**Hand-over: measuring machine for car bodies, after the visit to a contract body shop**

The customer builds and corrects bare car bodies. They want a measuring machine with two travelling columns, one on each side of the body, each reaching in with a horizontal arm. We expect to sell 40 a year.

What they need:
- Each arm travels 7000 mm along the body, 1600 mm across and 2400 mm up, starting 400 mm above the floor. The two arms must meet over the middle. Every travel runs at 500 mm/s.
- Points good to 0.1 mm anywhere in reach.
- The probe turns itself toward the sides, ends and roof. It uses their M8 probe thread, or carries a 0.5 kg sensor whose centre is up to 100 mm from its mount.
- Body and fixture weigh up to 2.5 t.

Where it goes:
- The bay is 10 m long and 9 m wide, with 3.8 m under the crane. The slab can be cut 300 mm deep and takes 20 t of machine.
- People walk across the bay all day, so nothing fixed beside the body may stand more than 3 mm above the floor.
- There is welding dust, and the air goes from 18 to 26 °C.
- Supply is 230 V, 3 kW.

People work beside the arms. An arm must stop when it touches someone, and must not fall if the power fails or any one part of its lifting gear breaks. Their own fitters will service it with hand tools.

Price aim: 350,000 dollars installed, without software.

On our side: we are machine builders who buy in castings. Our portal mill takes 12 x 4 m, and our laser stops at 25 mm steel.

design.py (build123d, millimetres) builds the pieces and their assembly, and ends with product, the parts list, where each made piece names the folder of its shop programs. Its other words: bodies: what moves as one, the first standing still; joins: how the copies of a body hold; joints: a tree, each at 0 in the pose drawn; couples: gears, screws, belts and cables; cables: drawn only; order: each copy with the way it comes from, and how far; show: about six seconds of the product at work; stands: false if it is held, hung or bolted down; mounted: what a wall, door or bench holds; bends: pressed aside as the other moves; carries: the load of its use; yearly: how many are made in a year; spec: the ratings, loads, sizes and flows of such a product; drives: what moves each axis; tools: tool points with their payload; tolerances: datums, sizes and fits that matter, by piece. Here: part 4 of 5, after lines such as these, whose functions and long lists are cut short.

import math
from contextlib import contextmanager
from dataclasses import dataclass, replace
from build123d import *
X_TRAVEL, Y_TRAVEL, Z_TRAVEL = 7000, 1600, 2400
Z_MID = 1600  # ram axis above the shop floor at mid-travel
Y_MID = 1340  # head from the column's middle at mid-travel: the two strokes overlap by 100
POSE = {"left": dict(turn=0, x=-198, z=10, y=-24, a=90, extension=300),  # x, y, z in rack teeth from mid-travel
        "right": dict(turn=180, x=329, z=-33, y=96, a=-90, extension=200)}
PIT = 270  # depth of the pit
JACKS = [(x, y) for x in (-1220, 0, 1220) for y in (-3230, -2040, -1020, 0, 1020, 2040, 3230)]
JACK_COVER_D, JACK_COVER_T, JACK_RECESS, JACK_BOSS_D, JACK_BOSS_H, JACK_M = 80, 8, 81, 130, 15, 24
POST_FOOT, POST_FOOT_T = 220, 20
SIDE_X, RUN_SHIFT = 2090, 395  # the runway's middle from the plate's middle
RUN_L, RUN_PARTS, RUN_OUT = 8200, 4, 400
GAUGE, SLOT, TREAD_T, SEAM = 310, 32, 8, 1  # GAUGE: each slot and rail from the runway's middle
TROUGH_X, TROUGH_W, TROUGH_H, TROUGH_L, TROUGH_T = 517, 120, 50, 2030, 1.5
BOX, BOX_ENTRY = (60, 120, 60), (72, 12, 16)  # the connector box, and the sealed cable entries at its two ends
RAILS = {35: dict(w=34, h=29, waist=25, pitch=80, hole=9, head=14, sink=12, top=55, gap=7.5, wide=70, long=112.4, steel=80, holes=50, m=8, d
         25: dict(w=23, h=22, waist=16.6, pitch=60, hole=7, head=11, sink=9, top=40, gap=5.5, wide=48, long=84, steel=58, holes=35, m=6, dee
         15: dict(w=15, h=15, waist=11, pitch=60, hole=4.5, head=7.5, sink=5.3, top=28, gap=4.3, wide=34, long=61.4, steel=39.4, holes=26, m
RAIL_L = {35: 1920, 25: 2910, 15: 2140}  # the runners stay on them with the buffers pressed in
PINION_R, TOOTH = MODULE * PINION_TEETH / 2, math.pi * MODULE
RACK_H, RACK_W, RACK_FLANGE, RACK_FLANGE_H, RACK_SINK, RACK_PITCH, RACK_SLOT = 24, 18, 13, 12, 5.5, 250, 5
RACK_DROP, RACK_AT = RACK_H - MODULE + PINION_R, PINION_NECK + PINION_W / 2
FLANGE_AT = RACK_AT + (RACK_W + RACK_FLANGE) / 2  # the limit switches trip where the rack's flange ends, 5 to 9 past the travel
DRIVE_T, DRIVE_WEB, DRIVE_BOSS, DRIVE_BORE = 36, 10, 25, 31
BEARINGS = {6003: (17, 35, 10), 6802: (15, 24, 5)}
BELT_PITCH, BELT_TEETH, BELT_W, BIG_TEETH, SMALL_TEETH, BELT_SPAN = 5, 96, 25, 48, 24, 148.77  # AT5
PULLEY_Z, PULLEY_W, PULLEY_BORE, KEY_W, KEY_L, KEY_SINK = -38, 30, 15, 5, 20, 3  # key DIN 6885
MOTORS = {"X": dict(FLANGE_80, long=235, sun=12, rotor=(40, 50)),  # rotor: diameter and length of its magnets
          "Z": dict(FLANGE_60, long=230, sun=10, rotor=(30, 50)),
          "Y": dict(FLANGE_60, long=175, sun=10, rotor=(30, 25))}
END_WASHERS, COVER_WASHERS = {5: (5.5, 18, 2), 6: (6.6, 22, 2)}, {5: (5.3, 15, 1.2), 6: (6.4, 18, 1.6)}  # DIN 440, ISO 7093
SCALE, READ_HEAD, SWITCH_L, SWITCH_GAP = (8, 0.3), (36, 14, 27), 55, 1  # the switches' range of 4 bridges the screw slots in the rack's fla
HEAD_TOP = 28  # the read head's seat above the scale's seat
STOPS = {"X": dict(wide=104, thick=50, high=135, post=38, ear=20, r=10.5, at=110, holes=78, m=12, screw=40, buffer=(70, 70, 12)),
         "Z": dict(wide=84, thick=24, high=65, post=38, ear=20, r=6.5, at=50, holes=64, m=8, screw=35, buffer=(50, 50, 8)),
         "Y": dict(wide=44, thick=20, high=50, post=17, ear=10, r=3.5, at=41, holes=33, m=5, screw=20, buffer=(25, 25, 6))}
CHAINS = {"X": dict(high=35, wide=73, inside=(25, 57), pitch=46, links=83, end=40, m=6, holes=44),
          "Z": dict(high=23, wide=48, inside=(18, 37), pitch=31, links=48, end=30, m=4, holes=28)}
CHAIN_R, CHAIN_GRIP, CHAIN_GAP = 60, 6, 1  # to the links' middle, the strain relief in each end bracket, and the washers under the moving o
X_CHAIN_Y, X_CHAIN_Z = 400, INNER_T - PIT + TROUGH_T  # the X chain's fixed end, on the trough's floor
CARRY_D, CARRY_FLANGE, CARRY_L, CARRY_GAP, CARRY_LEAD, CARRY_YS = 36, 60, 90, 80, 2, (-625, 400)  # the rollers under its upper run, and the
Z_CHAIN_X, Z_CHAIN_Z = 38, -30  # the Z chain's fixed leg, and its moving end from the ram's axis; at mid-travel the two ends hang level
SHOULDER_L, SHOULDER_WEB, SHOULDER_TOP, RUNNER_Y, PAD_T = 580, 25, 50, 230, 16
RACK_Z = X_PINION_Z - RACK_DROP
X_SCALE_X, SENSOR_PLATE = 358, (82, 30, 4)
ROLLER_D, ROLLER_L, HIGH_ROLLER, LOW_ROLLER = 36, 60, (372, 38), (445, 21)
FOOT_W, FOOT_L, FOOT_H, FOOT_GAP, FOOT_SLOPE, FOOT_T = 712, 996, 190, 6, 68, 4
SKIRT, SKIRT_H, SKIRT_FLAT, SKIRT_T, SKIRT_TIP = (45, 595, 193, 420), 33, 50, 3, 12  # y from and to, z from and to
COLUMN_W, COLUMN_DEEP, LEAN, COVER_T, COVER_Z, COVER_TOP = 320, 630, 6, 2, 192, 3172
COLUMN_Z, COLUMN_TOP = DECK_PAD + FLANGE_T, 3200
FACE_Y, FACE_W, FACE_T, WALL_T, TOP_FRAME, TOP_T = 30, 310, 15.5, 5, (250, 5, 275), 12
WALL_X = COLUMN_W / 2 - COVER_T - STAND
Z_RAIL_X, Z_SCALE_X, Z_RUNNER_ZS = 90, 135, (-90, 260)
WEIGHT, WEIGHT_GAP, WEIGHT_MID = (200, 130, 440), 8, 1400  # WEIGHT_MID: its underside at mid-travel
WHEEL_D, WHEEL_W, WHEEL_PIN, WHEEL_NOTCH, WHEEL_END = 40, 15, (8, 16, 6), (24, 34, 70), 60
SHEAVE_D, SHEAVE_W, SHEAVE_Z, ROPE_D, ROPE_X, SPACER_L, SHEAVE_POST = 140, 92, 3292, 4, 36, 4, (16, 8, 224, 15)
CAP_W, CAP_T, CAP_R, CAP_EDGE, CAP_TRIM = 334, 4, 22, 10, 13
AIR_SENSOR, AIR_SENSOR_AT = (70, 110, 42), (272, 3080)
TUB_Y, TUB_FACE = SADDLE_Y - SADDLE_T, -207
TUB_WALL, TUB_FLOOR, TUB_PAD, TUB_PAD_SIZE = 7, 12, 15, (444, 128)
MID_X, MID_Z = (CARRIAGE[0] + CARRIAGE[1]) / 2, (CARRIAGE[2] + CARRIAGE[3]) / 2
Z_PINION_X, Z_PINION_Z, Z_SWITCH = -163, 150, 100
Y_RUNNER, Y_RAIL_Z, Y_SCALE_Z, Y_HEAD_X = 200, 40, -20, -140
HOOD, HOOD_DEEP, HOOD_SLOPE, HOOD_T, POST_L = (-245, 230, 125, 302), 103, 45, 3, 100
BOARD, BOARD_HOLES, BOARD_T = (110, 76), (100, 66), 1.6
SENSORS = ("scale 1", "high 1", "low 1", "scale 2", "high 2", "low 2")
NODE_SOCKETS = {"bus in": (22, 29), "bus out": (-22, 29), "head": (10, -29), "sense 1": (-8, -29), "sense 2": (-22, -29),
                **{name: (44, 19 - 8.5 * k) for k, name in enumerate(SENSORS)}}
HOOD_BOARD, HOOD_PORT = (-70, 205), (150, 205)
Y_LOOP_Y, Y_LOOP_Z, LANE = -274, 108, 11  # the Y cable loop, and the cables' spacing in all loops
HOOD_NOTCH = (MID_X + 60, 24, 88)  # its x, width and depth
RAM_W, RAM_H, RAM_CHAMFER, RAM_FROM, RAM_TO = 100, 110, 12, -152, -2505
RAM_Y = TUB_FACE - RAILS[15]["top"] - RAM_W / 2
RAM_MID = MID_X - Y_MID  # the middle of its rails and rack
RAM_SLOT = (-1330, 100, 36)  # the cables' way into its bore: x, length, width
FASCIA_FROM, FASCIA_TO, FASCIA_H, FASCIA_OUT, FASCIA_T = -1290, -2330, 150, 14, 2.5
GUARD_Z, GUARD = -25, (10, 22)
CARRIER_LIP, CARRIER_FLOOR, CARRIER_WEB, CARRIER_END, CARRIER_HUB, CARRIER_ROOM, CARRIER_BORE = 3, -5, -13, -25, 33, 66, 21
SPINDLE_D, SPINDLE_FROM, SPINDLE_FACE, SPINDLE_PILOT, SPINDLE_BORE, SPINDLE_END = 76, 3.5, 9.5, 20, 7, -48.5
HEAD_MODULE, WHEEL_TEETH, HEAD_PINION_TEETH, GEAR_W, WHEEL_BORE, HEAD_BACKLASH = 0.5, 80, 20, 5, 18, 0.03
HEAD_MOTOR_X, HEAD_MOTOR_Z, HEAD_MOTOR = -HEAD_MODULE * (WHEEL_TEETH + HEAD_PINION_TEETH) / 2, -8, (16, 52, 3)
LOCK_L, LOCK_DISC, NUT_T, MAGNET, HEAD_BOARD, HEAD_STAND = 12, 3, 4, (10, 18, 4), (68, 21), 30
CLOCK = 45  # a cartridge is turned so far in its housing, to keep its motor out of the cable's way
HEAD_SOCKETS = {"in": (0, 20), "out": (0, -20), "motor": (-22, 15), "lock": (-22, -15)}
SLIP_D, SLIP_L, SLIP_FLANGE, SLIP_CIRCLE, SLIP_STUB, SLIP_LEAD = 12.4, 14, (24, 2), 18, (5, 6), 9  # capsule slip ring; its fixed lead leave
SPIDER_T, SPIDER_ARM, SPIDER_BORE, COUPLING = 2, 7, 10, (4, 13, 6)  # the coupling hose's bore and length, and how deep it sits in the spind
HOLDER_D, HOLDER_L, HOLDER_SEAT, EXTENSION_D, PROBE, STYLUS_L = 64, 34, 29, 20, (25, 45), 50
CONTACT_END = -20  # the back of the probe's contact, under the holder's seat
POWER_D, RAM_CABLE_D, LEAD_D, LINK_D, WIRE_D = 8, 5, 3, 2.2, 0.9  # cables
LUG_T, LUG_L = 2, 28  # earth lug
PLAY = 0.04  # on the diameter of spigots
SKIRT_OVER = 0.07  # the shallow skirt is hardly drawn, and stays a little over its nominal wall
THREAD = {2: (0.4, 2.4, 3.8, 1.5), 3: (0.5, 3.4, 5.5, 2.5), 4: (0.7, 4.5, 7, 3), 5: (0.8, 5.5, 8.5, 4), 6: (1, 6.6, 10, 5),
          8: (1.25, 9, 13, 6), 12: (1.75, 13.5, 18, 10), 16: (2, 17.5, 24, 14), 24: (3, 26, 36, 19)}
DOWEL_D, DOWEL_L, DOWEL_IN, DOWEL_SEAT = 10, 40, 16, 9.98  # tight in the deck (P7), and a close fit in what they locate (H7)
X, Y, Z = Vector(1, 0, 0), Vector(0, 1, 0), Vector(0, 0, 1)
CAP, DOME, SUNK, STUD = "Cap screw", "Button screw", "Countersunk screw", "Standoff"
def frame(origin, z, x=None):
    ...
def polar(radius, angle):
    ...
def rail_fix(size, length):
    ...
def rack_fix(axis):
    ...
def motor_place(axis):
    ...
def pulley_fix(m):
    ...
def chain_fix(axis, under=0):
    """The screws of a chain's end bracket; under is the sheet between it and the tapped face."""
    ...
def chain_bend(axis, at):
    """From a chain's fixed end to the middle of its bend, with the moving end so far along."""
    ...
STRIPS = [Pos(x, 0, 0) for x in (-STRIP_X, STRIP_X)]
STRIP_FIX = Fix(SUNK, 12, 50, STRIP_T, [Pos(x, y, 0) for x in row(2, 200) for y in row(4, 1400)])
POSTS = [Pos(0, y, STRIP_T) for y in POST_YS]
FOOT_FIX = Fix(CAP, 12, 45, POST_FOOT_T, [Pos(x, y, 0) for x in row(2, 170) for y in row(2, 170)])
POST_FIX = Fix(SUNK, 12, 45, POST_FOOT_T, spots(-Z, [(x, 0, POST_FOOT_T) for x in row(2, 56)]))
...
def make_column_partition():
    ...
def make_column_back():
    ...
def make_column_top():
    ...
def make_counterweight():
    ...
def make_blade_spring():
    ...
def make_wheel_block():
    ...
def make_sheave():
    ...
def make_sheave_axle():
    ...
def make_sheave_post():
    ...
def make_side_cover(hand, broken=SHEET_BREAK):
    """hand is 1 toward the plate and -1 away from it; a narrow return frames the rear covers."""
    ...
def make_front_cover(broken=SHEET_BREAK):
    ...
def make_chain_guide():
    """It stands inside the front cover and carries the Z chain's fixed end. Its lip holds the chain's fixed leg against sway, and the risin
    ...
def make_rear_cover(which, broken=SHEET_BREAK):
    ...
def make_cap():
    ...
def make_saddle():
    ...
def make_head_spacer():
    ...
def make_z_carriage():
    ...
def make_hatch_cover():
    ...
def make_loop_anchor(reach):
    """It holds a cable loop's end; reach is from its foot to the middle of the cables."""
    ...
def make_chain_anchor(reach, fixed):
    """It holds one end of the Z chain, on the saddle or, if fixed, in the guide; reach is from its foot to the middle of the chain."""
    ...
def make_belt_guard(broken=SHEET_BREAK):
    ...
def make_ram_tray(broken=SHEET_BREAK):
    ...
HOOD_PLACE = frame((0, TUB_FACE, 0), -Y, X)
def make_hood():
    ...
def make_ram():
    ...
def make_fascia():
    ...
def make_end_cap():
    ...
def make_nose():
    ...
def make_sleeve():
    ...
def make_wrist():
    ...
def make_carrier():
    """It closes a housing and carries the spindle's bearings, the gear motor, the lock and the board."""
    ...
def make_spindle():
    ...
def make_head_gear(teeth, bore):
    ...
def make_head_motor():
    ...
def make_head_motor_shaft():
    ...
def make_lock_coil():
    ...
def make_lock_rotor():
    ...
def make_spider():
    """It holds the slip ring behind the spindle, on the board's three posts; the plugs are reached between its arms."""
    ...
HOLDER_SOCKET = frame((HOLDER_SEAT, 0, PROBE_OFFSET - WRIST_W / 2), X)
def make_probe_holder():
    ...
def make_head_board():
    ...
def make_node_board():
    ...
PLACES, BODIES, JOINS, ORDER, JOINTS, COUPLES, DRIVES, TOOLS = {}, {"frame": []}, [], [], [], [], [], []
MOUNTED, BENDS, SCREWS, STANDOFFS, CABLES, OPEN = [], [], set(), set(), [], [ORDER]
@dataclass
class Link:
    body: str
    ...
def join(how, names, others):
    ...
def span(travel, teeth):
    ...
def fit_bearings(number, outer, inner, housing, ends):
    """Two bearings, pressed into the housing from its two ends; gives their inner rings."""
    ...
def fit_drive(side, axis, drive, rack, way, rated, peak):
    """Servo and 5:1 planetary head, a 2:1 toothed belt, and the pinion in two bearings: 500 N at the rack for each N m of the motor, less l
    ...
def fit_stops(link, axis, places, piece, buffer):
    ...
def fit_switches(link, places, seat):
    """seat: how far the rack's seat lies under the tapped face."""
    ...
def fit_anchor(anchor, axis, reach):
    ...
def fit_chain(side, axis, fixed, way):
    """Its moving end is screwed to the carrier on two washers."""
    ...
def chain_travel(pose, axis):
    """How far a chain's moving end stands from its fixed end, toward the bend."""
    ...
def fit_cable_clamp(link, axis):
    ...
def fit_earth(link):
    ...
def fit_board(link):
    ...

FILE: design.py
def fit_runway(side, run, car):
    """Beam, guides, pit frame and covers, with the X carriage that runs in them."""
    MOUNTED.extend(run.fit("Levelling wedge", Z, 60, *WEDGES))
    beam = run.fit("Guide beam", Z, 300)
    run.screw(WEDGE_FIX)
    for place in X_RAIL_ROWS:
        run.fit("X rail", Z, 200, place)
    run.screw(rail_fix(35, 30).at(*X_RAIL_ROWS))
    rack = run.fit("X rack", Z, 200, X_RACK)
    run.screw(rack_fix("X").at(X_RACK))
    join("glue", run.fit("X scale", Z, 200, frame((X_SCALE_X, -RUNNER_Y, RACK_Z), Z, Y)), beam)
    runners = [*INNER_RUNNERS, OUTER * X_RAILS[1]]
    for place in runners:
        car.fit("X runner block", Y, RUN_L, place)
    shoulders = []
    for piece, turn, pads in (("Inner shoulder", Pos(0, 0, 0), runners[:2]), ("Outer shoulder", OUTER, runners[2:])):
        with car.group(f"{side} {piece.lower()}", Z, 200):
            shoulders += car.fit(piece, Z, 20, turn)
            car.fit("Runner pad", -Z, 20, *pads)
            car.screw(PAD_FIX.at(*pads))
    car.screw(X_RUNNER_FIX.at(*runners))
    fit_drive(side, "X", car * X_DRIVE, rack, [8 * Z, 12 * Y, 40 * Z, 200 * Y], 900, 1400)
    car.screw(X_DRIVE_FIX.at(X_DRIVE))
    with car.group(f"{side} X reader", Z, 60):
        reader = car * SENSOR_PLATES[0]
        reader.fit("Sensor plate", Z, 20)
        reader.fit("Read head", -Z, 20, X_HEAD)
        reader.screw(X_HEAD_FIX)
    car.fit("Sensor plate", Z, 60, SENSOR_PLATES[1])
    car.screw(SENSOR_FIX.at(*SENSOR_PLATES))
    fit_switches(car, [p * X_SWITCH for p in SENSOR_PLATES], HEAD_TOP + SENSOR_PLATE[2])
    car.fit("Cable arm", X, 60)
    car.screw(ARM_FIX)
    fit_cable_clamp(car * X_CLAMP, "X")
    fit_earth(car * ARM_EARTH)
    fit_earth(run * BEAM_EARTH)
    fit_stops(run, "X", X_STOPS, "Large stop block", "Large buffer")
    MOUNTED.extend(run.fit("Outer channel", -X, 100, *PARTS))
    for k, part in enumerate(PARTS):
        with run.group(f"{side} inner channel {k + 1}", X, 350):
            MOUNTED.extend(run.fit("Inner channel", X, 10, part))
            if k == 0:
                run.fit("Connector box", -X, 250, BOX_PLACE)
                run.screw(BOX_FIX.at(BOX_PLACE))
            if k > 1:
                run.fit("Cable trough", -X, 250, TROUGHS[k])
                run.screw(TROUGH_FIX.at(TROUGHS[k]))
            posts = replace(CARRY_POSTS, places=[part * p for p in CARRY_POSTS.places if k and (part * p).position.Y <= X_CHAIN_Y])
            if posts.places:
                run.screw(posts)
                run.insert("Chain roller", 20, posts.lifted(CARRY_STAND))
                run.insert("Chain roller pin", CARRY_L + 20, posts.lifted(CARRY_STAND))
    fit_chain(side, "X", run * X_CHAIN, "threaded")
    run.fit(f"{DOME} M{X_CHAIN_FIX.m}x{X_CHAIN_FIX.length}", [60 * Z, -45 * Y, -70 * X, 300 * Z], 0, *X_CHAIN_FIX.lifted(X_CHAIN_FIX.grip))  # through the opening above
    for k, (end, way, clamps) in enumerate(zip(ENDS, (Y, -Y), (CLAMPS[:2], CLAMPS[2:]))):
        with run.group(f"{side} end plate {k + 1}", way, 80):
            MOUNTED.extend(run.fit("End plate", way, 10, end))
            run.insert("Belt clamp", 20, clamps)
            run.screw(CLAMP_FIX.at(*clamps))
    run.fit("Middle tread plate", Z, 100, *PARTS)
    run.screw(TREAD_FIX["Middle"].at(*PARTS))
    with car.group(f"{side} deck", Z, 150):  # the column's dowels are pressed in on the bench, with an anvil under the pad
        deck = car.fit("X deck", Z, 20)
        join("press", car.insert("Dowel", 55, [COLUMN * p * Pos(0, 0, -DOWEL_IN) for p in FLANGE_DOWELS]), deck)
    belts = []
    for turn, shoulder, rollers in zip((Pos(0, 0, 0), OUTER), shoulders, (ROLLERS[:4], ROLLERS[4:])):
        dowels = car.insert("Dowel", 55, [turn * p * Pos(0, 0, -DOWEL_IN) for p in DECK_DOWELS])
        join("press", dowels, deck)
        lifter = [shoulder, *deck, *dowels, *car.screw(DECK_FIX.at(turn)), *car.insert("Belt roller", 70, rollers), *car.insert("Roller pin", 80, rollers)]
        belts += run.fit(f"Dust belt, {side}", "threaded", 0, Pos((turn * Pos(GAUGE, 0, 0)).position))
        BENDS.extend([belts[-1], other] for other in lifter)
    for which, way in (("Inner", X), ("Outer", -X)):  # once the clamps are tight, they slip under the belts' edges
        run.fit(f"{which} tread plate", [24 * way, 100 * Z], 0, *PARTS)
        run.screw(TREAD_FIX[which].at(*PARTS))
    fit_board(car * FOOT_BOARD)
    car.screw(SHROUD_POSTS)
    return belts


def fit_column(side, col, weight):
    """The welded column with its guides, the counterweight in it and the sheave on it."""
    with col.group(f"{side} column", Z, 100):
        partition = col.fit("Column partition", Y, 20)  # MAG fillet welds, stitched; the box is stress-relieved, then face and foot are milled and ground
        sides = col.fit("Column side", X, 20) + col.fit("Column side", -X, 20, Pos(WALL_T - 2 * WALL_X, 0, 0))
        face = col.fit("Column face", -Y, 20)
        back = (col * REAR).fit("Column back", Z, 40)
        ends = col.fit("Column foot", -Z, 20) + col.fit("Column top", Z, 20)
        join("weld", sides, partition + face + back + ends)
        join("weld", face, ends)
        col.fit("Z rail", -Y, 80, *Z_RAILS)
        col.screw(rail_fix(25, 25).at(*Z_RAILS))
        rack = col.fit("Z rack", -Y, 80, Z_RACK)
        col.screw(rack_fix("Z").at(Z_RACK))
        join("glue", col.fit("Z scale", -Y, 80, frame((Z_SCALE_X, FACE_Y, Z_MID + Z_PINION_Z), -Y, Z)), face)
    col.screw(FLANGE_FIX)
    with weight.group(f"{side} counterweight", Z, COLUMN_TOP):
        weight.fit("Counterweight", Z, 20)
        for place in BLADES:
            blade = weight * place
            blade.fit("Blade spring", -Y, 20)
            blade.screw(BLADE_FIX)
            blade.fit("Wheel block", Z, 50)
            blade.screw(BLOCK_FIX)
        wheels = [*REAR_WHEELS, *SIDE_WHEELS, *[p * BLOCK_WHEEL for p in BLADES]]
        weight.insert("Guide wheel", 30, [p * Pos(0, 0, 0.5) for p in wheels])
        weight.insert("Wheel pin", 35, wheels)
        weight.insert("Rope end", 25, WEIGHT_ROPES.places)
    axle = col * SHEAVE
    wheel = axle.joint(f"{side} sheave", "hinge", Z)
    with col.group(f"{side} sheave block", Z, 100):
        sheave = wheel.fit("Sheave", Z, 20)
        axle.fit("Spacer tube", Z, SHEAVE_W, Pos(0, 0, BEARINGS[6003][2] - SHEAVE_W / 2))
        fit_bearings(6003, wheel, axle, sheave, (SHEAVE_W / 2, -SHEAVE_W / 2))
        axle.fit("Sheave axle", Z, 140)
        axle.insert("Sheave spacer", 25, [frame((0, 0, s * SHEAVE_W / 2), s * Z) for s in (1, -1)])
        for place, way in zip(SHEAVE_POSTS, (X, -X)):
            col.fit("Sheave post", way, 25, place)
        col.insert("Set screw M6x10", 20, [p * AXLE_LOCK * Pos(0, 0, -1.5) for p in SHEAVE_POSTS])  # with thread lock
    col.screw(SHEAVE_FIX.at(*SHEAVE_POSTS))
    return rack


def fit_cartridge(name, fixed, turning, spindle):
    """What goes on a spindle: wheel, carrier with bearings and gear motor, lock, nut, ring magnet, board and slip ring."""
    wheel = turning.fit("Head wheel", -Z, 60)
    join("press", wheel, spindle)
    motor = fixed * HEAD_MOTOR_PLACE
    rotor = motor.joint(f"{name} motor", "hinge", Z) * Rot(0, 0, 180 / HEAD_PINION_TEETH)
    with fixed.group(f"{name} carrier", -Z, 70):
        carrier = fixed.fit("Head carrier", Z, 20)
        join("press", fit_bearings(6802, fixed, turning, carrier, (CARRIER_FLOOR, CARRIER_END)), spindle)
        unit = motor.step(motor.copies("Head gear motor") + rotor.copies("Head motor shaft"), -Z, 30)
        motor.screw(HEAD_MOTOR_FIX)  # these and the head's other screws with thread lock
        pinion = rotor.fit("Head pinion", Z, 15, Pos(0, 0, -HEAD_MOTOR_Z))
        join("glue", pinion, unit[1:])  # the flat turns it, and retaining compound keeps it on
    fixed.step(fixed.copies("Tooth lock coil") + turning.copies("Tooth lock rotor"), -Z, 45)
    fixed.screw(LOCK_FIX)
    turning.fit("Spindle nut", -Z, 15, Pos(0, 0, LOCK_END - NUT_T))
    join("glue", turning.fit("Encoder ring", -Z, 15, Pos(0, 0, SPINDLE_END)), spindle)
    fixed.screw(HEAD_POSTS)
    fixed.fit("Head board", -Z, 25, HEAD_BOARD_PLACE)
    fixed.screw(SPIDER_POSTS)
    # A short hose turns the slip ring's rotor and takes up its misalignment; it is glued into the spindle with cyanoacrylate
    hose = turning.fit("Slip ring coupling", -Z, 20, Pos(0, 0, SPINDLE_END + COUPLING[2] - COUPLING[1]))
    join("glue", hose, spindle)
    fixed.fit("Slip ring spider", -Z, 15, SPIDER_PLACE)
    fixed.screw(SPIDER_POSTS.topped(SPIDER_T, 6))
    slip_ring = fixed.step(fixed.copies("Slip ring housing", SLIP_PLACE) + turning.copies("Slip ring rotor", SLIP_PLACE), -Z, 15)
    join("press", slip_ring[1:], hose)
    fixed.screw(SLIP_FIX.at(SLIP_PLACE))
    COUPLES.append({"follows": rotor.body, "drive": name, "ratio": -WHEEL_TEETH / HEAD_PINION_TEETH, "between": pinion + wheel})
    DRIVES.append({"joint": name, "by": unit, "rated": 1, "peak": 1.5, "speed": 40, "brake": True})


def fit_head(side, ram):
    """Two like cartridges: A in the sleeve, about the ram, and B across it in the wrist."""
    pose = POSE[side]
    a_fixed = ram * A_CARTRIDGE
    wrist = ram.joint(f"{side} A", "hinge", X, range=[-180 - pose["a"], 180 - pose["a"]]) * Rot(pose["a"] - 90, 0, 0)
    a_turning, b_fixed = wrist * A_CARTRIDGE, wrist * B_CARTRIDGE
    b_turning = b_fixed.joint(f"{side} B", "hinge", Z, range=[pose["a"] - 180, pose["a"] + 180]) * Rot(0, 0, CLOCK - pose["a"])
    with ram.group(f"{side} head", X, 80):
        spindle = a_turning.fit("Head spindle", Z, 20)
        wrist.fit("Wrist", X, 20)
        a_turning.screw(SPINDLE_FIX)
        fit_cartridge(f"{side} A", a_fixed, a_turning, spindle)
        with b_fixed.group(f"{side} B cartridge", Z, 80):
            spindle = b_turning.fit("Head spindle", Z, 20)
            holder = b_turning.fit("Probe holder", Z, 20)
            join("glue", b_turning.insert("Probe contact", 30, [HOLDER_SOCKET]), holder)
            b_turning.screw(SPINDLE_FIX)
            fit_cartridge(f"{side} B", b_fixed, b_turning, spindle)
        b_fixed.screw(CARRIER_FIX)
    a_fixed.screw(CARRIER_FIX)
    probe, long = b_turning * HOLDER_SOCKET, pose["extension"]
    probe.fit(f"Probe extension {long}", Z, 20)
    probe.fit("Touch probe", Z, 20, Pos(0, 0, long))
    probe.fit("Stylus", Z, 10, Pos(0, 0, long + PROBE[1]))
    # The payload is a sensor that screws into the holder in place of extension and probe, so the tool point is that socket
    TOOLS.append({"on": holder[0], "at": probe.point(), "payload_kg": 0.5})
    return a_fixed, a_turning, b_fixed, b_turning


def fit_ram(side, slide, ram):
    body = ram.fit("Ram", Z, 20)
    ram.fit("Y rail", Y, 40, *Y_RAILS)
    ram.screw(rail_fix(15, 16).at(*Y_RAILS))
    rack = ram.fit("Y rack", Y, 40, Y_RACK)
    ram.screw(rack_fix("Y").at(Y_RACK))
    join("glue", ram.fit("Y scale", Y, 40, frame((Y_HEAD_X - Y_MID, RAM_W / 2, Y_SCALE_Z), Y, X)), body)
    slide.fit("Y runner block", -X, RAIL_L[15], *Y_RUNNERS[:2])
    slide.fit("Y runner block", -X, RAIL_L[15], *Y_RUNNERS[2:])
    fit_stops(ram, "Y", Y_STOPS, "Stop lug", "Small buffer")
    fit_cable_clamp(ram * Y_CLAMP, "Y")
    fascia = ram.fit("Ram fascia", -Y, 120)
    ram.screw(FASCIA_FIX)
    join("glue", ram.fit("Front guard strip", -Y, 30, Pos(RAM_FROM, -RAM_W / 2, GUARD_Z)), body)
    join("glue", ram.fit("Rear guard strip", -Y, 30, Pos(FASCIA_FROM, -RAM_W / 2 - FASCIA_FIX.grip, GUARD_Z)), fascia)
    ram.fit("Ram end cap", -X, 220)
    ram.screw_plastic(END_CAP_FIX)
    ram.fit("Ram nose", X, 30)
    ram.screw(NOSE_FIX)
    ram.fit("Head sleeve", X, 30, A_CARTRIDGE)
    ram.screw(SLEEVE_FIX.at(A_CARTRIDGE))
    return rack, fit_head(side, ram)


def fit_z_chain(side, col):
    """The chain hangs from mid-column in its guide, which goes on from the front."""
    col.screw(GUIDE_POSTS, FRONT_POSTS)
    with col.group(f"{side} chain guide", -Y, 150):
        guide = col.fit("Z chain guide", -Y, 20)
        with col.group(f"{side} Z chain", Z, COLUMN_TOP):
            col.fit("Z chain bracket", X, 20, Z_BRACKET)
            fit_chain(side, "Z", col * Z_CHAIN, Z)
            col.screw(chain_fix("Z").at(Z_CHAIN))
        col.screw(BRACKET_FIX.at(Z_BRACKET))
    col.screw(GUIDE_POSTS.topped(COVER_T, 12))
    join("tie", col.fit("Cable tie", "tied", 0, *TIES), guide)


def fit_slide(side, col, slide, ram, z_rack):
    """The saddle with the Z drive and its chain, then the carriage with the Y drive and the ram."""
    for pair in (Z_RUNNERS[2:], Z_RUNNERS[:2]):
        drop = (slide * pair[0]).point()[2] - (col * Z_RAILS[0]).point()[2] + (RAIL_L[25] + RAILS[25]["long"]) / 2 + 2
        slide.fit("Z runner block", [-drop * Z, -60 * Y], 0, *pair)
    fit_stops(col, "Z", Z_STOPS, "Stop block", "Buffer")
    with slide.group(f"{side} saddle", -Y, 100):
        slide.fit("Saddle", -Y, 20)
        slide.fit("Read head spacer", Y, 20, Z_HEAD)
        slide.fit("Read head", Y, 20, Z_HEAD)
        slide.screw(Z_HEAD_FIX.at(Z_HEAD))
        slide.fit("Z loop anchor", -Y, 20, Z_ANCHOR)
        slide.screw(ANCHOR_FIX.at(Z_ANCHOR))
        slide.insert("Rope end", 25, SADDLE_ROPES.places)
    slide.screw(Z_RUNNER_FIX)
    fit_switches(slide, Z_SWITCHES, FACE_Y - TUB_Y)
    fit_z_chain(side, col)
    fit_drive(side, "Z", slide * Z_DRIVE, z_rack, Y, 400, 1200)
    slide.screw(Z_DRIVE_FIX.at(Z_DRIVE))
    with slide.group(f"{side} arm", -Y, 250):
        y_rack, head = fit_ram(side, slide, ram)
        with slide.group(f"{side} carriage", Y, 100):
            slide.fit("Z carriage", Y, 20)
            slide.fit("Read head", -Y, 20, Y_HEAD)
            slide.screw(Y_HEAD_FIX.at(Y_HEAD))
            fit_drive(side, "Y", slide * Y_DRIVE, y_rack, Y, 100, 300)
            slide.screw(Y_DRIVE_FIX.at(Y_DRIVE))
        slide.screw(Y_RUNNER_FIX)
        fit_switches(slide, Y_SWITCHES, RAILS[15]["top"] + TUB_PAD)
    slide.screw(TUB_FIX, GUARD_POSTS)
    slide.fit("Belt guard", Y, 60)
    slide.screw(GUARD_POSTS.topped(COVER_T, 12))
    slide.insert("Hatch cover", 20, HATCHES)
    slide.screw(HATCH_FIX.at(*HATCHES))
    slide.fit("Ram tray", -Z, 100)
    slide.screw(TRAY_FIX)
    fit_anchor(slide * Y_ANCHOR, "Y", TUB_FACE - Y_LOOP_Y)
    fit_board(slide * HOOD_BOARD_PLACE)
    slide.screw(HOOD_POSTS)
    slide.fit("Carriage hood", -Y, 130, HOOD_PLACE)
    slide.screw_plastic(HOOD_POSTS.topped(HOOD_T, 12))
    return head


def fit_covers(side, car, belts):
    col = car * COLUMN
    col.screw(side_posts([*SIDE_SPOTS, *SKIRT_SPOTS]))
    col.fit("Front cover", Z, COLUMN_TOP)
    col.screw(FRONT_POSTS.topped(COVER_T, 12))
    col.fit("Inner side cover", X, 200)
    with col.group(f"{side} outer side cover", [45 * Y, -200 * X], 0):
        col.fit("Outer side cover", -X, 20)
        col.fit("Air sensor", -X, 20, AIR_PLACE)
        col.screw(AIR_FIX.at(AIR_PLACE))
    col.screw(side_posts(SIDE_SPOTS).topped(COVER_T, 10), SKIRT_POSTS)
    col.insert("Foot skirt", 50, SKIRTS)
    col.screw_plastic(SKIRT_POSTS.topped(SKIRT_T + SKIRT_OVER, 10))
    back = col * REAR
    for which, posts in REAR_POSTS.items():
        back.screw(posts)
        back.fit(f"{which} rear cover", Z, 40)
        back.screw(posts.topped(COVER_T, 10))
    col.screw(CAP_POSTS)
    col.fit("Column cap", Z, 260)
    col.screw_plastic(CAP_POSTS.topped(CAP_T, 12))
    for which, way, belt in zip(("Inner", "Outer"), (X, -X), belts):
        shroud = car.fit(f"{which} foot shroud", way, 400, Pos(0, 0, FOOT_GAP))
        BENDS.append([belt, *shroud])
    car.screw_plastic(SHROUD_POSTS.topped(FOOT_T, 12))


# ---------------------------------------------------------------- ropes and cables
# The X and Z loops lie in their energy chains. The Y loop's small chain, and the adhesive mounts that hold the fixed runs, aren't drawn

def lay(d, *runs, finish="black rubber"):
    """A cable through these corners. Each is rounded to 3.6 diameters, or to the radius that a fourth number gives."""
    marks = [(link.body, Vector(*link.point(p[:3])), p[3] if len(p) > 3 else 3.6 * d) for run in runs for link, p in run]
    ways = [(b[1] - a[1]).normalized() for a, b in zip(marks, marks[1:])]
    through = []
    for (body, corner, r), come, go in zip(marks, [ways[0], *ways], [*ways, ways[-1]]):
        turn = math.radians(come.get_angle(go))
        steps = math.ceil(turn / math.radians(30) - 0.01)
        inward = (go - come * come.dot(go)).normalized() if steps else come
        for a in (turn * k / max(steps, 1) for k in range(steps + 1)):
            point = corner + (come * (math.sin(a) - math.tan(turn / 2)) + inward * (1 - math.cos(a))) * r
            if not through or (point - Vector(*through[-1][1])).length > 0.5:
                through.append([body, [round(v, 2) for v in point], [round(v, 4) for v in come * math.cos(a) + inward * math.sin(a)]])
    CABLES.append({"d": d, "finish": finish, "through": through})


def plug(board, name, high):
    """Down into that socket of the board, from so high above it."""
    x, y = {**NODE_SOCKETS, **HEAD_SOCKETS}[name]
    return board.via((x, y, high), (x, y, BOARD_T + (4 if name in HEAD_SOCKETS else 6)))


def servo_plug(drive, axis, out):
    m = MOTORS[axis]
    return (drive * motor_place(axis)).via(*[(m["side"] / 2 + 12 + x, 0, m["long"] - 40) for x in (out, 0)])

def wire_power(pose, run, car, slide):
    """Three motor cables, the bus and the earth lead run through the X chain; those for Z and Y rise in the guide and hang in the Z chain."""
    col, foot, hood = car * COLUMN, car * FOOT_BOARD * Pos(0, 0, BOARD_FIX.length), slide * HOOD_BOARD_PLACE * Pos(0, 0, BOARD_FIX.length)
    low, high = X_CHAIN_Z + POWER_D / 2 + 0.5, ARM_Z + ARM_T + POWER_D / 2 + 0.5
    box, entry = BOX_PLACE.position.Y, BOX[1] / 2 + BOX_ENTRY[1]

    def in_chain(axis, link, y):
        """From the mouth of the fixed end round the bend."""
        c, tip = CHAINS[axis], chain_bend(axis, chain_travel(pose, axis)) + CHAIN_R
        return link.via((-c["end"], y, c["high"] / 2), *[(tip, y, c["high"] / 2 + z, CHAIN_R) for z in (0, 2 * CHAIN_R)])

    def x_loop(k):
        x, half, fixed, moving = TROUGH_X + LANE * (k - 2), CHAINS["X"]["high"] / 2, X_CHAIN_Y - CHAINS["X"]["end"], ARM_END - CHAINS["X"]["end"]
        return (run.via((x, box + entry, low), (x, fixed - 60, low), (x, fixed - 10, X_CHAIN_Z + half)) + in_chain("X", run * X_CHAIN, TROUGH_X - x)
                + car.via(*[(x, y, ARM_Z - CHAIN_GAP - half) for y in (ARM_END, moving - 12)], (x, moving - 40, high), (x, 327 - LANE * k, high)))

    def riser(k):
        y = 327 - LANE * k
        return car.via((GAUGE, y, high), (GAUGE, y, 38), (245, y, 38), (245, y, 164 - 12 * k))

    def z_loop(k, x):
        y, z, level, mouth = Z_LOOP_Y + LANE * (k - 1), 164 - 12 * k, 12 * k - 32, Z_CHAIN_Z + CHAINS["Z"]["end"]
        leg, flat, over = Z_CHAIN_X - 2 * CHAIN_R, TUB_Y - 7, level + 67  # from the moving end they cross the saddle behind the fixed leg
        return (col.via((x, y, z), (RISE_X, y, z), *[(u, y, Z_MID + mouth + 40) for u in (RISE_X, Z_CHAIN_X)]) + in_chain("Z", col * Z_CHAIN, Z_LOOP_Y - y)
                + slide.via((leg, y, Z_CHAIN_Z), (leg, y, over), (-10, flat, over), (75, flat, level), (112, flat, level), (145, ROPE_Y, level), (200, ROPE_Y, level)))

    z_motor, y_motor = ((drive * motor_place(axis)).position for drive, axis in ((Z_DRIVE, "Z"), (Y_DRIVE, "Y")))
    barrel = [(LUG_L + x, 0, POWER_D / 2 + 0.5) for x in (50, 0)]
    lay(POWER_D, x_loop(4)[:-1], (car * ARM_EARTH).via(*barrel), finish="#9db82a plastic")
    lay(POWER_D, run.via(*[(TROUGH_X, box - entry - y, low) for y in (0, 40)]), (run * BEAM_EARTH).via(*barrel), finish="#9db82a plastic")
    lay(POWER_D, x_loop(3), servo_plug(car * X_DRIVE, "X", 60))
    lay(POWER_D, x_loop(0), riser(0), z_loop(0, 245), slide.via((200, y_motor.Y, -32)), servo_plug(slide * Y_DRIVE, "Y", 38))
    lay(POWER_D, x_loop(1), riser(1), z_loop(1, 245), slide.via((200, z_motor.Y, -20), (200, z_motor.Y, 286)), servo_plug(slide * Z_DRIVE, "Z", 31))
    lay(POWER_D, x_loop(2), riser(2), plug(foot, "bus in", 44))
    lay(POWER_D, plug(foot, "bus out", 44)[::-1], z_loop(2, 209), slide.via((200, -85, -8), (200, -85, 210), (160, -165, 210), (160, -262, 210)), plug(hood, "bus in", 45))
    return foot, hood


def wire_sensors(car, slide, foot, hood):
    """Read heads, limit switches and the air sensor, each to the node board that moves with it."""
    switch, top = X_DRIVE_X + FLANGE_AT, RACK_Z + RACK_FLANGE_H + SWITCH_GAP + SWITCH_L
    starts = ([(X_SCALE_X, -RUNNER_Y - READ_HEAD[0] / 2, -126), (X_SCALE_X, -265, -126), (X_SCALE_X, -265, -70), (338, -265, -19), (338, 335, -19)],
              [(switch, RUNNER_Y, top), (switch, RUNNER_Y, -35), (switch, 344, -35)],
              [(switch, -RUNNER_Y, top), (switch, -RUNNER_Y, -55), (343, -RUNNER_Y, -19), (343, 339.5, -19)])
    for name, start in zip(SENSORS, starts):
        _, y, z = start[-1]
        lay(LEAD_D, car.via(*start, (GAUGE, y, z), (GAUGE, y, 38), (233, y, 38), (233, y, y - 215)), plug(foot, name, y - 311))
    lay(LEAD_D, (car * COLUMN).via((-COLUMN_W / 2, *AIR_SENSOR_AT), (-135, *AIR_SENSOR_AT), (-135, 190, 3020), (-135, 190, 165), (-135, 650, 165), (267, 650, 165)),
        plug(foot, "sense 2", 69))
    switch, tail = Z_PINION_X + FLANGE_AT, RACK_FLANGE_H + SWITCH_GAP + SWITCH_L
    starts = [[(Z_SCALE_X, 10, Z_PINION_Z - READ_HEAD[0] / 2), (Z_SCALE_X, 10, 14)]]
    for way, x, level in ((1, 94, 8), (-1, 88, 2)):  # they cross the saddle close to its face, behind the Z chain's guide
        z, out, flat = Z_PINION_Z + way * Z_SWITCH, FACE_Y - tail - 12, TUB_Y - 4
        turn = [(switch, y, z - way * along) for y, along in ((FACE_Y - tail, 0), (out, 0), (out, 20), (flat, 42), (flat, 60))]
        starts.append([*turn, (x, flat, turn[-1][2]), (x, flat, level), (112, flat, level)])
    leads = [[*start, *[(x, y, start[-1][2]) for x, y in ((145, ROPE_Y), (180, ROPE_Y), (180, -50 - 6 * k))], (180, -50 - 6 * k, 220 - 6 * k)] for k, start in enumerate(starts)]
    back, z = TUB_FACE - RAILS[15]["top"] + tail, FLANGE_AT - RACK_AT
    leads += [[(Y_HEAD_X + READ_HEAD[0] / 2, -216, Y_SCALE_Z), (-61, -216, Y_SCALE_Z), (-61, -150, Y_SCALE_Z), (-61, -150, 110)],
              [(MID_X - Y_RUNNER, back, z), (MID_X - Y_RUNNER, -154, z)],
              [(MID_X + Y_RUNNER, back, z), (MID_X + Y_RUNNER, -130, z), (MID_X + Y_RUNNER, -130, 150)]]
    for k, (name, lead) in enumerate(zip(SENSORS, leads)):
        lay(LEAD_D, slide.via(*lead, *[(HOOD_PORT[0] - 10, y, 220 - 6 * k) for y in (-155, -241)]), plug(hood, name, 24))


def wire_ram(pose, slide, ram, hood, a_fixed, a_turning, b_fixed, b_turning):
    """The loop that rolls on top of the ram, and from there to the guard strips, and over two slip rings and through both hollow spindles to the probe."""
    lie = RAM_H / 2 + RAM_CABLE_D / 2 + 0.5
    r = (Y_LOOP_Z - lie) / 2
    bend = RAM_MID - (pose["y"] * TOOTH + Y_TRAVEL / 2) / 2 - 80 - r
    a_board, b_board = a_fixed * HEAD_BOARD_PLACE, b_fixed * HEAD_BOARD_PLACE
    for k, name in enumerate(("sense 2", "sense 1", "head")):
        y = Y_LOOP_Y + LANE * (k - 1)
        lane, x = y - RAM_Y, HOOD_NOTCH[0]
        slack = [(u, lane, z) for u, z in ((RAM_SLOT[0] + 50, 15), (-900, -37), (-420, -37), (-420, 0), (-520, 0), (-520, 37), (-400, 37))]  # to draw the head out and unplug it
        end = (ram * GUARD_PORTS[k]).via((0, 0, -RAM_W / 2 - lane), (0, 0, FASCIA_FIX.grip * (k == 0))) if k < 2 else ram.via(*slack) + plug(a_board, "in", 150)
        lay(RAM_CABLE_D, plug(hood, name, TUB_FACE - BOARD_FIX.length - y)[::-1],
            slide.via((x, y, HOOD_BOARD[1] + NODE_SOCKETS[name][1]), (x, y, Y_LOOP_Z), (MID_X - 10, y, Y_LOOP_Z)),
            ram.via((bend, lane, Y_LOOP_Z, r), (bend, lane, lie, r), (RAM_SLOT[0] - 28, lane, lie)), end)
    stub = (0, 0, -SLIP_STUB[1])  # each rotor's lead turns with its spindle, so no lead is twisted
    lay(LINK_D, (a_turning * SLIP_PLACE).via(stub), a_turning.via((0, 0, 16)), b_fixed.via((*polar(27, 180 + CLOCK), CARRIER_WEB - HEAD_STAND - 14)), plug(b_board, "in", 28))
    lay(LINK_D, (b_turning * SLIP_PLACE).via(stub), (b_turning * HOLDER_SOCKET).via((0, 0, -HOLDER_SEAT), (0, 0, CONTACT_END)))
    for fixed, board in ((a_fixed, a_board), (b_fixed, b_board)):
        lay(LINK_D, plug(board, "out", BOARD_T + SPIDER_POSTS.length + SPIDER_T + SLIP_LEAD)[::-1], (fixed * SLIP_PLACE).via((0, -SLIP_D / 2, SLIP_LEAD)))
        for y, colour in ((0.75, "red plastic"), (-0.75, "black plastic")):
            pin, motor = board * Pos(0, y, 0), fixed * HEAD_MOTOR_PLACE * Pos(0, -5 * y, -HEAD_MOTOR[1])
            lay(WIRE_D, motor.via((0, 0, 0), (0, 0, -5 - y)), plug(pin, "motor", 22 + y), finish=colour)
        for y, colour in ((-0.75, "red plastic"), (0.75, "black plastic")):
            pin = board * Pos(0, 2 * y, 0)  # the outer ways of the lock's three-way plug
            lay(WIRE_D, board.via(*[(*polar(r, 212), y - 12) for r in (CARRIER_HUB / 2, 33)]), board.via((-32.5, -6.5 - y, y - 9), (-32.5, -6.5 - y, 13 - y)), plug(pin, "lock", 13 - y), finish=colour)


def wire(pose, run, car, slide, ram, weight, *head):
    for start, end in zip(SADDLE_ROPES.lifted(45), WEIGHT_ROPES.lifted(45)):
        over = [(start.position.X, ROPE_Y + y, SHEAVE_Z + SHEAVE_D / 2, SHEAVE_D / 2) for y in (0, SHEAVE_D)]
        lay(ROPE_D, slide.via(tuple(start.position)), (car * COLUMN).via(*over), weight.via(tuple(end.position)), finish="stainless steel")
    foot, hood = wire_power(pose, run, car, slide)
    wire_sensors(car, slide, foot, hood)
    wire_ram(pose, slide, ram, hood, *head)


def fit_side(side):
    pose = POSE[side]
    run = Link("frame", Rot(0, 0, pose["turn"]) * Pos(-SIDE_X, RUN_SHIFT, PIT))
    car = (run * Pos(0, pose["x"] * TOOTH, 0)).joint(f"{side} X", "slide", Y, range=span(X_TRAVEL, pose["x"]))
    col = car * COLUMN
    slide = (col * Pos(0, 0, Z_MID + pose["z"] * TOOTH)).joint(f"{side} Z", "slide", Z, range=span(Z_TRAVEL, pose["z"]))
    guide = (slide * Pos(0, RAM_Y, 0)).joint(f"{side} Y", "slide", X, range=span(Y_TRAVEL, pose["y"]))
    ram = guide * Pos(Y_MID + pose["y"] * TOOTH, 0, 0)
    weight = (col * Pos(0, WEIGHT_Y, WEIGHT_MID - pose["z"] * TOOTH)).joint(f"{side} weight", "slide", Z, range=span(Z_TRAVEL, -pose["z"]))
    belts = fit_runway(side, run, car)
    z_rack = fit_column(side, col, weight)
    head = fit_slide(side, col, slide, ram, z_rack)
    fit_covers(side, car, belts)
    COUPLES.append({"follows": weight.body, "drive": slide.body, "ratio": -1, "cable": True})
    wire(pose, run, car, slide, ram, weight, *head)


for which_side in POSE:
    fit_side(which_side)

FLOOR = Link("frame", Pos(0, 0, PIT))
with FLOOR.group("plate", Z, 300):
    PLATE = FLOOR.fit("Fixture plate", Z, 20)
    MOUNTED += FLOOR.fit("Levelling jack", -Z, 60, *[Pos(x, y, -PIT) for x, y in JACKS])
join("rests", FLOOR.fit("Jack cover", Z, 20, *[Pos(x, y, -JACK_COVER_T) for x, y in JACKS]), PLATE)
FLOOR.fit("Fixture strip", Z, 50, *STRIPS)
FLOOR.screw(STRIP_FIX.at(*STRIPS))
SUPPORTS = []
for number, support in enumerate(FLOOR * strip * post for strip in STRIPS for post in POSTS):
    with support.group(f"support {number + 1}", Z, 50):
        support.fit("Post foot", Z, 20)
        SUPPORTS += support.fit("Support post", Z, 20, Pos(0, 0, POST_FOOT_T))
        support.screw(POST_FIX)
    support.screw(FOOT_FIX)
join("rests", FLOOR.fit("Car body", Z, 35), SUPPORTS)


def made(name, material, finish, **more):
    return {"folder": name.lower().replace(" ", "_"), "material": material, "finish": finish, **more}


def bought(name, material=None, finish=None, grams=None, **more):
    return {"bought": name, **({"material": material, "finish": finish, "grams": grams} if material else {}), **more}


def thread(male, d, start, end, pitch=None):
    return {"male": male, "d": d, "pitch": pitch or THREAD[d][0], "from": list(start), "to": list(end)}


def tapped(fix, deep):
    return [thread(False, fix.m, p.position, (p * Pos(0, 0, -deep)).position) for p in fix.places]


STEEL, ALUMINIUM, SHEET = "mild steel S235", "aluminium 6061-T6", "aluminium 5052-H32"
BLACK, WHITE, TREAD, LIGHT = "#242427 paint", "#f1f1f0 paint", "#62666d paint", "#e4e5e5 paint"
NORMS = {CAP: "ISO4762", DOME: "ISO7380", SUNK: "ISO10642"}
GUIDES = {size: f"profile rail and carriage {size}, standard, {RAIL_L[size]} long, {kn} kN" for size, kn in ((35, 49.5), (25, 26.5), (15, 11.4))}
SERVOS = {"X": "servo motor 230 V 750 W, 2.4 N m, 3000 rpm, with thermal protector, encoder and planetary gearbox 5:1",
          "Z": "servo motor 230 V 400 W, 1.3 N m, 3000 rpm, with thermal protector, encoder, spring-applied brake 2.2 N m and planetary gearbox 5:1",
          "Y": "servo motor 230 V 200 W, 0.64 N m, 3000 rpm, with thermal protector, encoder and planetary gearbox 5:1"}
GEAR_MOTOR = "planetary gear motor 16 mm, 12 V 3 W, 30 rpm, 0.3 N m, with suppressor"
TOOTH_LOCK = "spring-applied face-tooth brake 3 N m, 144 teeth, 12 V 2 W, bore 12 with flat"
SLIP_RING = "capsule slip ring 12.4 x 14 with flange, 6 ways, 2 A, gold on gold"
ENERGY_CHAINS = {axis: "energy chain {} x {} inside".format(*c["inside"]) + f", R{CHAIN_R}, {c['links']} links of {c['pitch']}, end brackets with strain relief" for axis, c in CHAINS.items()}
SHAFT_ENDS = {axis: tapped(pulley_fix(m["m"]).at(Pos(0, 0, DRIVE_T - DRIVE_WEB)), 16) for axis, m in MOTORS.items()}
PROBE_STUD = thread(True, 8, (0, 0, 0), (0, 0, -8))


def placed(name, piece):
    return [place * piece for place in PLACES[name]]


if __name__ == "__main__":
    assembly = Compound(children=[
        *placed("Fixture plate", make_fixture_plate()),  # Fixture plate
        *placed("Jack cover", make_jack_cover()),  # Jack cover
        *placed("Fixture strip", make_fixture_strip()),  # Fixture strip
        *placed("Post foot", make_post_foot()),  # Post foot
        *placed("Support post", make_post()),  # Support post
        *placed("Guide beam", make_beam()),  # Guide beam
        *placed("Outer channel", make_outer_channel()),  # Outer channel
        *placed("Inner channel", make_inner_channel()),  # Inner channel
        *placed("End plate", make_end_plate()),  # End plate
        *placed("Cable trough", make_trough()),  # Cable trough
        *placed("Middle tread plate", make_tread("Middle")),  # Middle tread plate
        *placed("Inner tread plate", make_tread("Inner")),  # Inner tread plate
        *placed("Outer tread plate", make_tread("Outer")),  # Outer tread plate
        *placed("Belt clamp", make_belt_clamp()),  # Belt clamp
        *placed("Large stop block", make_stop("X")),  # Large stop block
        *placed("Stop block", make_stop("Z")),  # Stop block
        *placed("Runner pad", make_runner_pad()),  # Runner pad
        *placed("Inner shoulder", make_shoulder(True)),  # Inner shoulder
        *placed("Outer shoulder", make_shoulder(False)),  # Outer shoulder
        *placed("X drive plate", make_drive_plate("X")),  # X drive plate
        *placed("Z drive plate", make_drive_plate("Z")),  # Z drive plate
        *placed("Y drive plate", make_drive_plate("Y")),  # Y drive plate
        *placed("Pinion shaft", make_pinion_shaft()),  # Pinion shaft
        *placed("Sensor plate", make_sensor_plate()),  # Sensor plate
        *placed("Cable arm", make_cable_arm()),  # Cable arm
        *placed("X deck", make_deck()),  # X deck
        *placed("Belt roller", make_roller()),  # Belt roller
        *placed("Inner foot shroud", make_shroud(1)),  # Inner foot shroud
        *placed("Outer foot shroud", make_shroud(-1)),  # Outer foot shroud
        *placed("Foot skirt", make_skirt()),  # Foot skirt
        *placed("Column foot", make_column_foot()),  # Column foot
        *placed("Column face", make_column_face()),  # Column face
        *placed("Column side", make_column_side()),  # Column side
        *placed("Column partition", make_column_partition()),  # Column partition
        *placed("Column back", make_column_back()),  # Column back
        *placed("Column top", make_column_top()),  # Column top
        *placed("Counterweight", make_counterweight()),  # Counterweight
        *placed("Blade spring", make_blade_spring()),  # Blade spring
        *placed("Wheel block", make_wheel_block()),  # Wheel block
        *placed("Sheave", make_sheave()),  # Sheave
        *placed("Sheave axle", make_sheave_axle()),  # Sheave axle
        *placed("Sheave post", make_sheave_post()),  # Sheave post
        *placed("Inner side cover", make_side_cover(1)),  # Inner side cover
        *placed("Outer side cover", make_side_cover(-1)),  # Outer side cover
        *placed("Front cover", make_front_cover()),  # Front cover
        *placed("Lower rear cover", make_rear_cover("Lower")),  # Lower rear cover
        *placed("Middle rear cover", make_rear_cover("Middle")),  # Middle rear cover
        *placed("Upper rear cover", make_rear_cover("Upper")),  # Upper rear cover
        *placed("Column cap", make_cap()),  # Column cap
        *placed("Saddle", make_saddle()),  # Saddle
        *placed("Read head spacer", make_head_spacer()),  # Read head spacer
        *placed("Z carriage", make_z_carriage()),  # Z carriage
        *placed("Z loop anchor", make_chain_anchor(Z_ANCHOR_REACH, False)),  # Z loop anchor
        *placed("Y loop anchor", make_loop_anchor(TUB_FACE - Y_LOOP_Y)),  # Y loop anchor
        *placed("Hatch cover", make_hatch_cover()),  # Hatch cover
        *placed("Belt guard", make_belt_guard()),  # Belt guard
        *placed("Ram tray", make_ram_tray()),  # Ram tray
        *placed("Carriage hood", make_hood()),  # Carriage hood
        *placed("Ram", make_ram()),  # Ram
        *placed("Stop lug", make_stop("Y")),  # Stop lug
        *placed("Ram fascia", make_fascia()),  # Ram fascia
        *placed("Ram end cap", make_end_cap()),  # Ram end cap
        *placed("Ram nose", make_nose()),  # Ram nose
        *placed("Head sleeve", make_sleeve()),  # Head sleeve
        *placed("Wrist", make_wrist()),  # Wrist
        *placed("Head carrier", make_carrier()),  # Head carrier
        *placed("Head spindle", make_spindle()),  # Head spindle
        *placed("Head wheel", make_head_gear(WHEEL_TEETH, WHEEL_BORE)),  # Head wheel
        *placed("Head pinion", make_head_gear(HEAD_PINION_TEETH, HEAD_MOTOR[2] + PLAY)),  # Head pinion
        *placed("Probe holder", make_probe_holder()),  # Probe holder
        *placed("Slip ring spider", make_spider()),  # Slip ring spider
        *placed("Chain roller", make_chain_roller()),  # Chain roller
        *placed("Z chain guide", make_chain_guide()),  # Z chain guide
        *placed("Z chain bracket", make_chain_anchor(Z_BRACKET_REACH, True)),  # Z chain bracket
        *placed("Car body", make_car_body()),  # Car body
        *placed("Levelling jack", make_jack()),  # Levelling jack
        *placed("Levelling wedge", make_wedge()),  # Levelling wedge
        *placed("X rail", make_rail(35)),  # X rail
        *placed("X runner block", make_runner(35)),  # X runner block
        *placed("Z rail", make_rail(25)),  # Z rail
        *placed("Z runner block", make_runner(25)),  # Z runner block
        *placed("Y rail", make_rail(15)),  # Y rail
        *placed("Y runner block", make_runner(15)),  # Y runner block
        *placed("X rack", make_rack("X")),  # X rack
        *placed("X scale", make_scale(X_TRAVEL + 80)),  # X scale
        *placed("X servo motor", make_motor("X")),  # X servo motor
        *placed("X servo rotor", make_motor_rotor("X")),  # X servo rotor
        *placed("X servo shaft", make_motor_shaft("X")),  # X servo shaft
        *placed("Z rack", make_rack("Z")),  # Z rack
        *placed("Z scale", make_scale(Z_TRAVEL + 80)),  # Z scale
        *placed("Z servo motor", make_motor("Z")),  # Z servo motor
        *placed("Z servo rotor", make_motor_rotor("Z")),  # Z servo rotor
        *placed("Z servo shaft", make_motor_shaft("Z")),  # Z servo shaft
        *placed("Y rack", make_rack("Y")),  # Y rack
        *placed("Y scale", make_scale(Y_TRAVEL + 80)),  # Y scale
        *placed("Y servo motor", make_motor("Y")),  # Y servo motor
        *placed("Y servo rotor", make_motor_rotor("Y")),  # Y servo rotor
        *placed("Y servo shaft", make_motor_shaft("Y")),  # Y servo shaft
        *placed("Large pulley", make_pulley(BIG_TEETH, PULLEY_BORE)),  # Large pulley
        *placed("Small pulley, bore 14", make_pulley(SMALL_TEETH, 14)),  # Small pulley, bore 14
        *placed("Small pulley, bore 19", make_pulley(SMALL_TEETH, 19)),  # Small pulley, bore 19
        *placed("Drive belt", make_belt()),  # Drive belt
        *placed("Key", make_key()),  # Key
        *placed("End washer M5", make_ring(*END_WASHERS[5])),  # End washer M5
        *placed("End washer M6", make_ring(*END_WASHERS[6])),  # End washer M6
        *placed("Cover washer M5", make_ring(*COVER_WASHERS[5])),  # Cover washer M5
        *placed("Cover washer M6", make_ring(*COVER_WASHERS[6])),  # Cover washer M6
        *placed("Pulley shim", make_ring(*SHIM)),  # Pulley shim
        *placed("Pinion spacer", make_ring(*SHIM[:2], DRIVE_T - 2 * BEARINGS[6003][2])),  # Pinion spacer
        *placed("Sheave spacer", make_ring(*SHIM[:2], SPACER_L)),  # Sheave spacer
        *placed("Spacer tube", make_ring(*SHIM[:2], SHEAVE_W - 2 * BEARINGS[6003][2])),  # Spacer tube
        *placed("Bearing 6003 outer ring", make_bearing_ring(6003, False)),  # Bearing 6003 outer ring
        *placed("Bearing 6003 inner ring", make_bearing_ring(6003, True)),  # Bearing 6003 inner ring
        *placed("Bearing 6802 outer ring", make_bearing_ring(6802, False)),  # Bearing 6802 outer ring
        *placed("Bearing 6802 inner ring", make_bearing_ring(6802, True)),  # Bearing 6802 inner ring
        *placed("Read head", make_read_head()),  # Read head
        *placed("Limit switch", make_limit_switch()),  # Limit switch
        *placed("Switch lock nut", make_nut(8, 13)),  # Switch lock nut
        *placed("Large buffer", make_buffer(*STOPS["X"]["buffer"])),  # Large buffer
        *placed("Buffer", make_buffer(*STOPS["Z"]["buffer"])),  # Buffer
        *placed("Small buffer", make_buffer(*STOPS["Y"]["buffer"])),  # Small buffer
        *placed("Dust belt, left", make_dust_belt(POSE["left"]["x"] * TOOTH)),  # Dust belt, left
        *placed("Dust belt, right", make_dust_belt(POSE["right"]["x"] * TOOTH)),  # Dust belt, right
        *placed("Roller pin", make_shoulder_screw(10, ROLLER_L, 8, ROLLER_FIX.length)),  # Roller pin
        *placed("Wheel pin", make_shoulder_screw(*WHEEL_PIN, WHEEL_FIX.length)),  # Wheel pin
        *placed("Guide wheel", make_guide_wheel()),  # Guide wheel
        *placed("Rope end", make_rope_end()),  # Rope end
        *placed("Connector box", make_connector_box()),  # Connector box
        *placed("Earth lug", make_earth_lug()),  # Earth lug
        *placed("X cable clamp", make_cable_clamp("X")),  # X cable clamp
        *placed("Y cable clamp", make_cable_clamp("Y")),  # Y cable clamp
        *placed("Air sensor", make_air_sensor()),  # Air sensor
        *placed("Front guard strip", make_guard_strip(RAM_FROM - FASCIA_FROM - 1)),  # Front guard strip
        *placed("Rear guard strip", make_guard_strip(FASCIA_FROM - FASCIA_TO)),  # Rear guard strip
        *placed("Head gear motor", make_head_motor()),  # Head gear motor
        *placed("Head motor shaft", make_head_motor_shaft()),  # Head motor shaft
        *placed("Tooth lock coil", make_lock_coil()),  # Tooth lock coil
        *placed("Tooth lock rotor", make_lock_rotor()),  # Tooth lock rotor
        *placed("Spindle nut", make_nut(12, 17)),  # Spindle nut
        *placed("Encoder ring", make_ring(*MAGNET)),  # Encoder ring
        *placed("Probe extension 300", make_extension(300)),  # Probe extension 300
        *placed("Probe extension 200", make_extension(200)),  # Probe extension 200
        *placed("Probe contact", make_probe_contact()),  # Probe contact
        *placed("Touch probe", make_probe()),  # Touch probe
        *placed("Stylus", make_stylus()),  # Stylus
        *placed("Slip ring housing", make_slip_ring()),  # Slip ring housing
        *placed("Slip ring rotor", make_slip_rotor()),  # Slip ring rotor
        *placed("Slip ring coupling", make_ring(COUPLING[0], SPINDLE_BORE - PLAY, COUPLING[1])),  # Slip ring coupling
        *placed("X energy chain, left", make_chain("X", chain_travel(POSE["left"], "X"))),  # X energy chain, left
        *placed("X energy chain, right", make_chain("X", chain_travel(POSE["right"], "X"))),  # X energy chain, right
        *placed("Z energy chain, left", make_chain("Z", chain_travel(POSE["left"], "Z"))),  # Z energy chain, left
        *placed("Z energy chain, right", make_chain("Z", chain_travel(POSE["right"], "Z"))),  # Z energy chain, right
        *placed("Chain roller pin", make_shoulder_screw(10, CARRY_L, 8, ROLLER_FIX.length)),  # Chain roller pin
        *placed("Cable tie", make_cable_tie()),  # Cable tie
        *placed("Y loop grommet", make_grommet(RAM_CABLE_D)),  # Y loop grommet
        *placed("Pulley screw M5, thread lock", make_screw(CAP, 5, pulley_fix(5).length)),  # Pulley screw M5, thread lock
        *placed("Pulley screw M6, thread lock", make_screw(CAP, 6, pulley_fix(6).length)),  # Pulley screw M6, thread lock
        *placed("Dowel", make_dowel()),  # Dowel
        *placed("Set screw M6x10", make_set_screw()),  # Set screw M6x10
        *placed("Node board", make_node_board()),  # Node board
        *placed("Head board", make_head_board()),  # Head board
        *placed("Button screw M3x6", make_screw(DOME, 3, 6)),  # Button screw M3x6
        *placed("Button screw M4x10", make_screw(DOME, 4, 10)),  # Button screw M4x10
        *placed("Button screw M5x10", make_screw(DOME, 5, 10)),  # Button screw M5x10
        *placed("Button screw M5x12", make_screw(DOME, 5, 12)),  # Button screw M5x12
        *placed("Button screw M5x16", make_screw(DOME, 5, 16)),  # Button screw M5x16
        *placed("Button screw M5x20", make_screw(DOME, 5, 20)),  # Button screw M5x20
        *placed("Button screw M6x8", make_screw(DOME, 6, 8)),  # Button screw M6x8
        *placed("Button screw M6x12", make_screw(DOME, 6, 12)),  # Button screw M6x12

        *placed("Button screw M6x20", make_screw(DOME, 6, 20)),  # Button screw M6x20
        *placed("Cap screw M2x4", make_screw(CAP, 2, 4)),  # Cap screw M2x4
        *placed("Cap screw M2x6", make_screw(CAP, 2, 6)),  # Cap screw M2x6
        *placed("Cap screw M2x16", make_screw(CAP, 2, 16)),  # Cap screw M2x16
        *placed("Cap screw M3x10", make_screw(CAP, 3, 10)),  # Cap screw M3x10
        *placed("Cap screw M3x20", make_screw(CAP, 3, 20)),  # Cap screw M3x20
        *placed("Cap screw M3x35", make_screw(CAP, 3, 35)),  # Cap screw M3x35
        *placed("Cap screw M4x10", make_screw(CAP, 4, 10)),  # Cap screw M4x10
        *placed("Cap screw M4x16", make_screw(CAP, 4, 16)),  # Cap screw M4x16
        *placed("Cap screw M4x18", make_screw(CAP, 4, 18)),  # Cap screw M4x18
        *placed("Cap screw M4x20", make_screw(CAP, 4, 20)),  # Cap screw M4x20
        *placed("Cap screw M5x16", make_screw(CAP, 5, 16)),  # Cap screw M5x16
        *placed("Cap screw M5x20", make_screw(CAP, 5, 20)),  # Cap screw M5x20
        *placed("Cap screw M6x8", make_screw(CAP, 6, 8)),  # Cap screw M6x8
        *placed("Cap screw M6x16", make_screw(CAP, 6, 16)),  # Cap screw M6x16
        *placed("Cap screw M6x20", make_screw(CAP, 6, 20)),  # Cap screw M6x20
        *placed("Cap screw M6x25", make_screw(CAP, 6, 25)),  # Cap screw M6x25
        *placed("Cap screw M8x20", make_screw(CAP, 8, 20)),  # Cap screw M8x20
        *placed("Cap screw M8x25", make_screw(CAP, 8, 25)),  # Cap screw M8x25
        *placed("Cap screw M8x30", make_screw(CAP, 8, 30)),  # Cap screw M8x30
        *placed("Cap screw M8x35", make_screw(CAP, 8, 35)),  # Cap screw M8x35
        *placed("Cap screw M12x40", make_screw(CAP, 12, 40)),  # Cap screw M12x40
        *placed("Cap screw M12x45", make_screw(CAP, 12, 45)),  # Cap screw M12x45
        *placed("Cap screw M16x50", make_screw(CAP, 16, 50)),  # Cap screw M16x50
        *placed("Cap screw M16x70", make_screw(CAP, 16, 70)),  # Cap screw M16x70
        *placed("Countersunk screw M3x10", make_screw(SUNK, 3, 10)),  # Countersunk screw M3x10
        *placed("Countersunk screw M3x12", make_screw(SUNK, 3, 12)),  # Countersunk screw M3x12
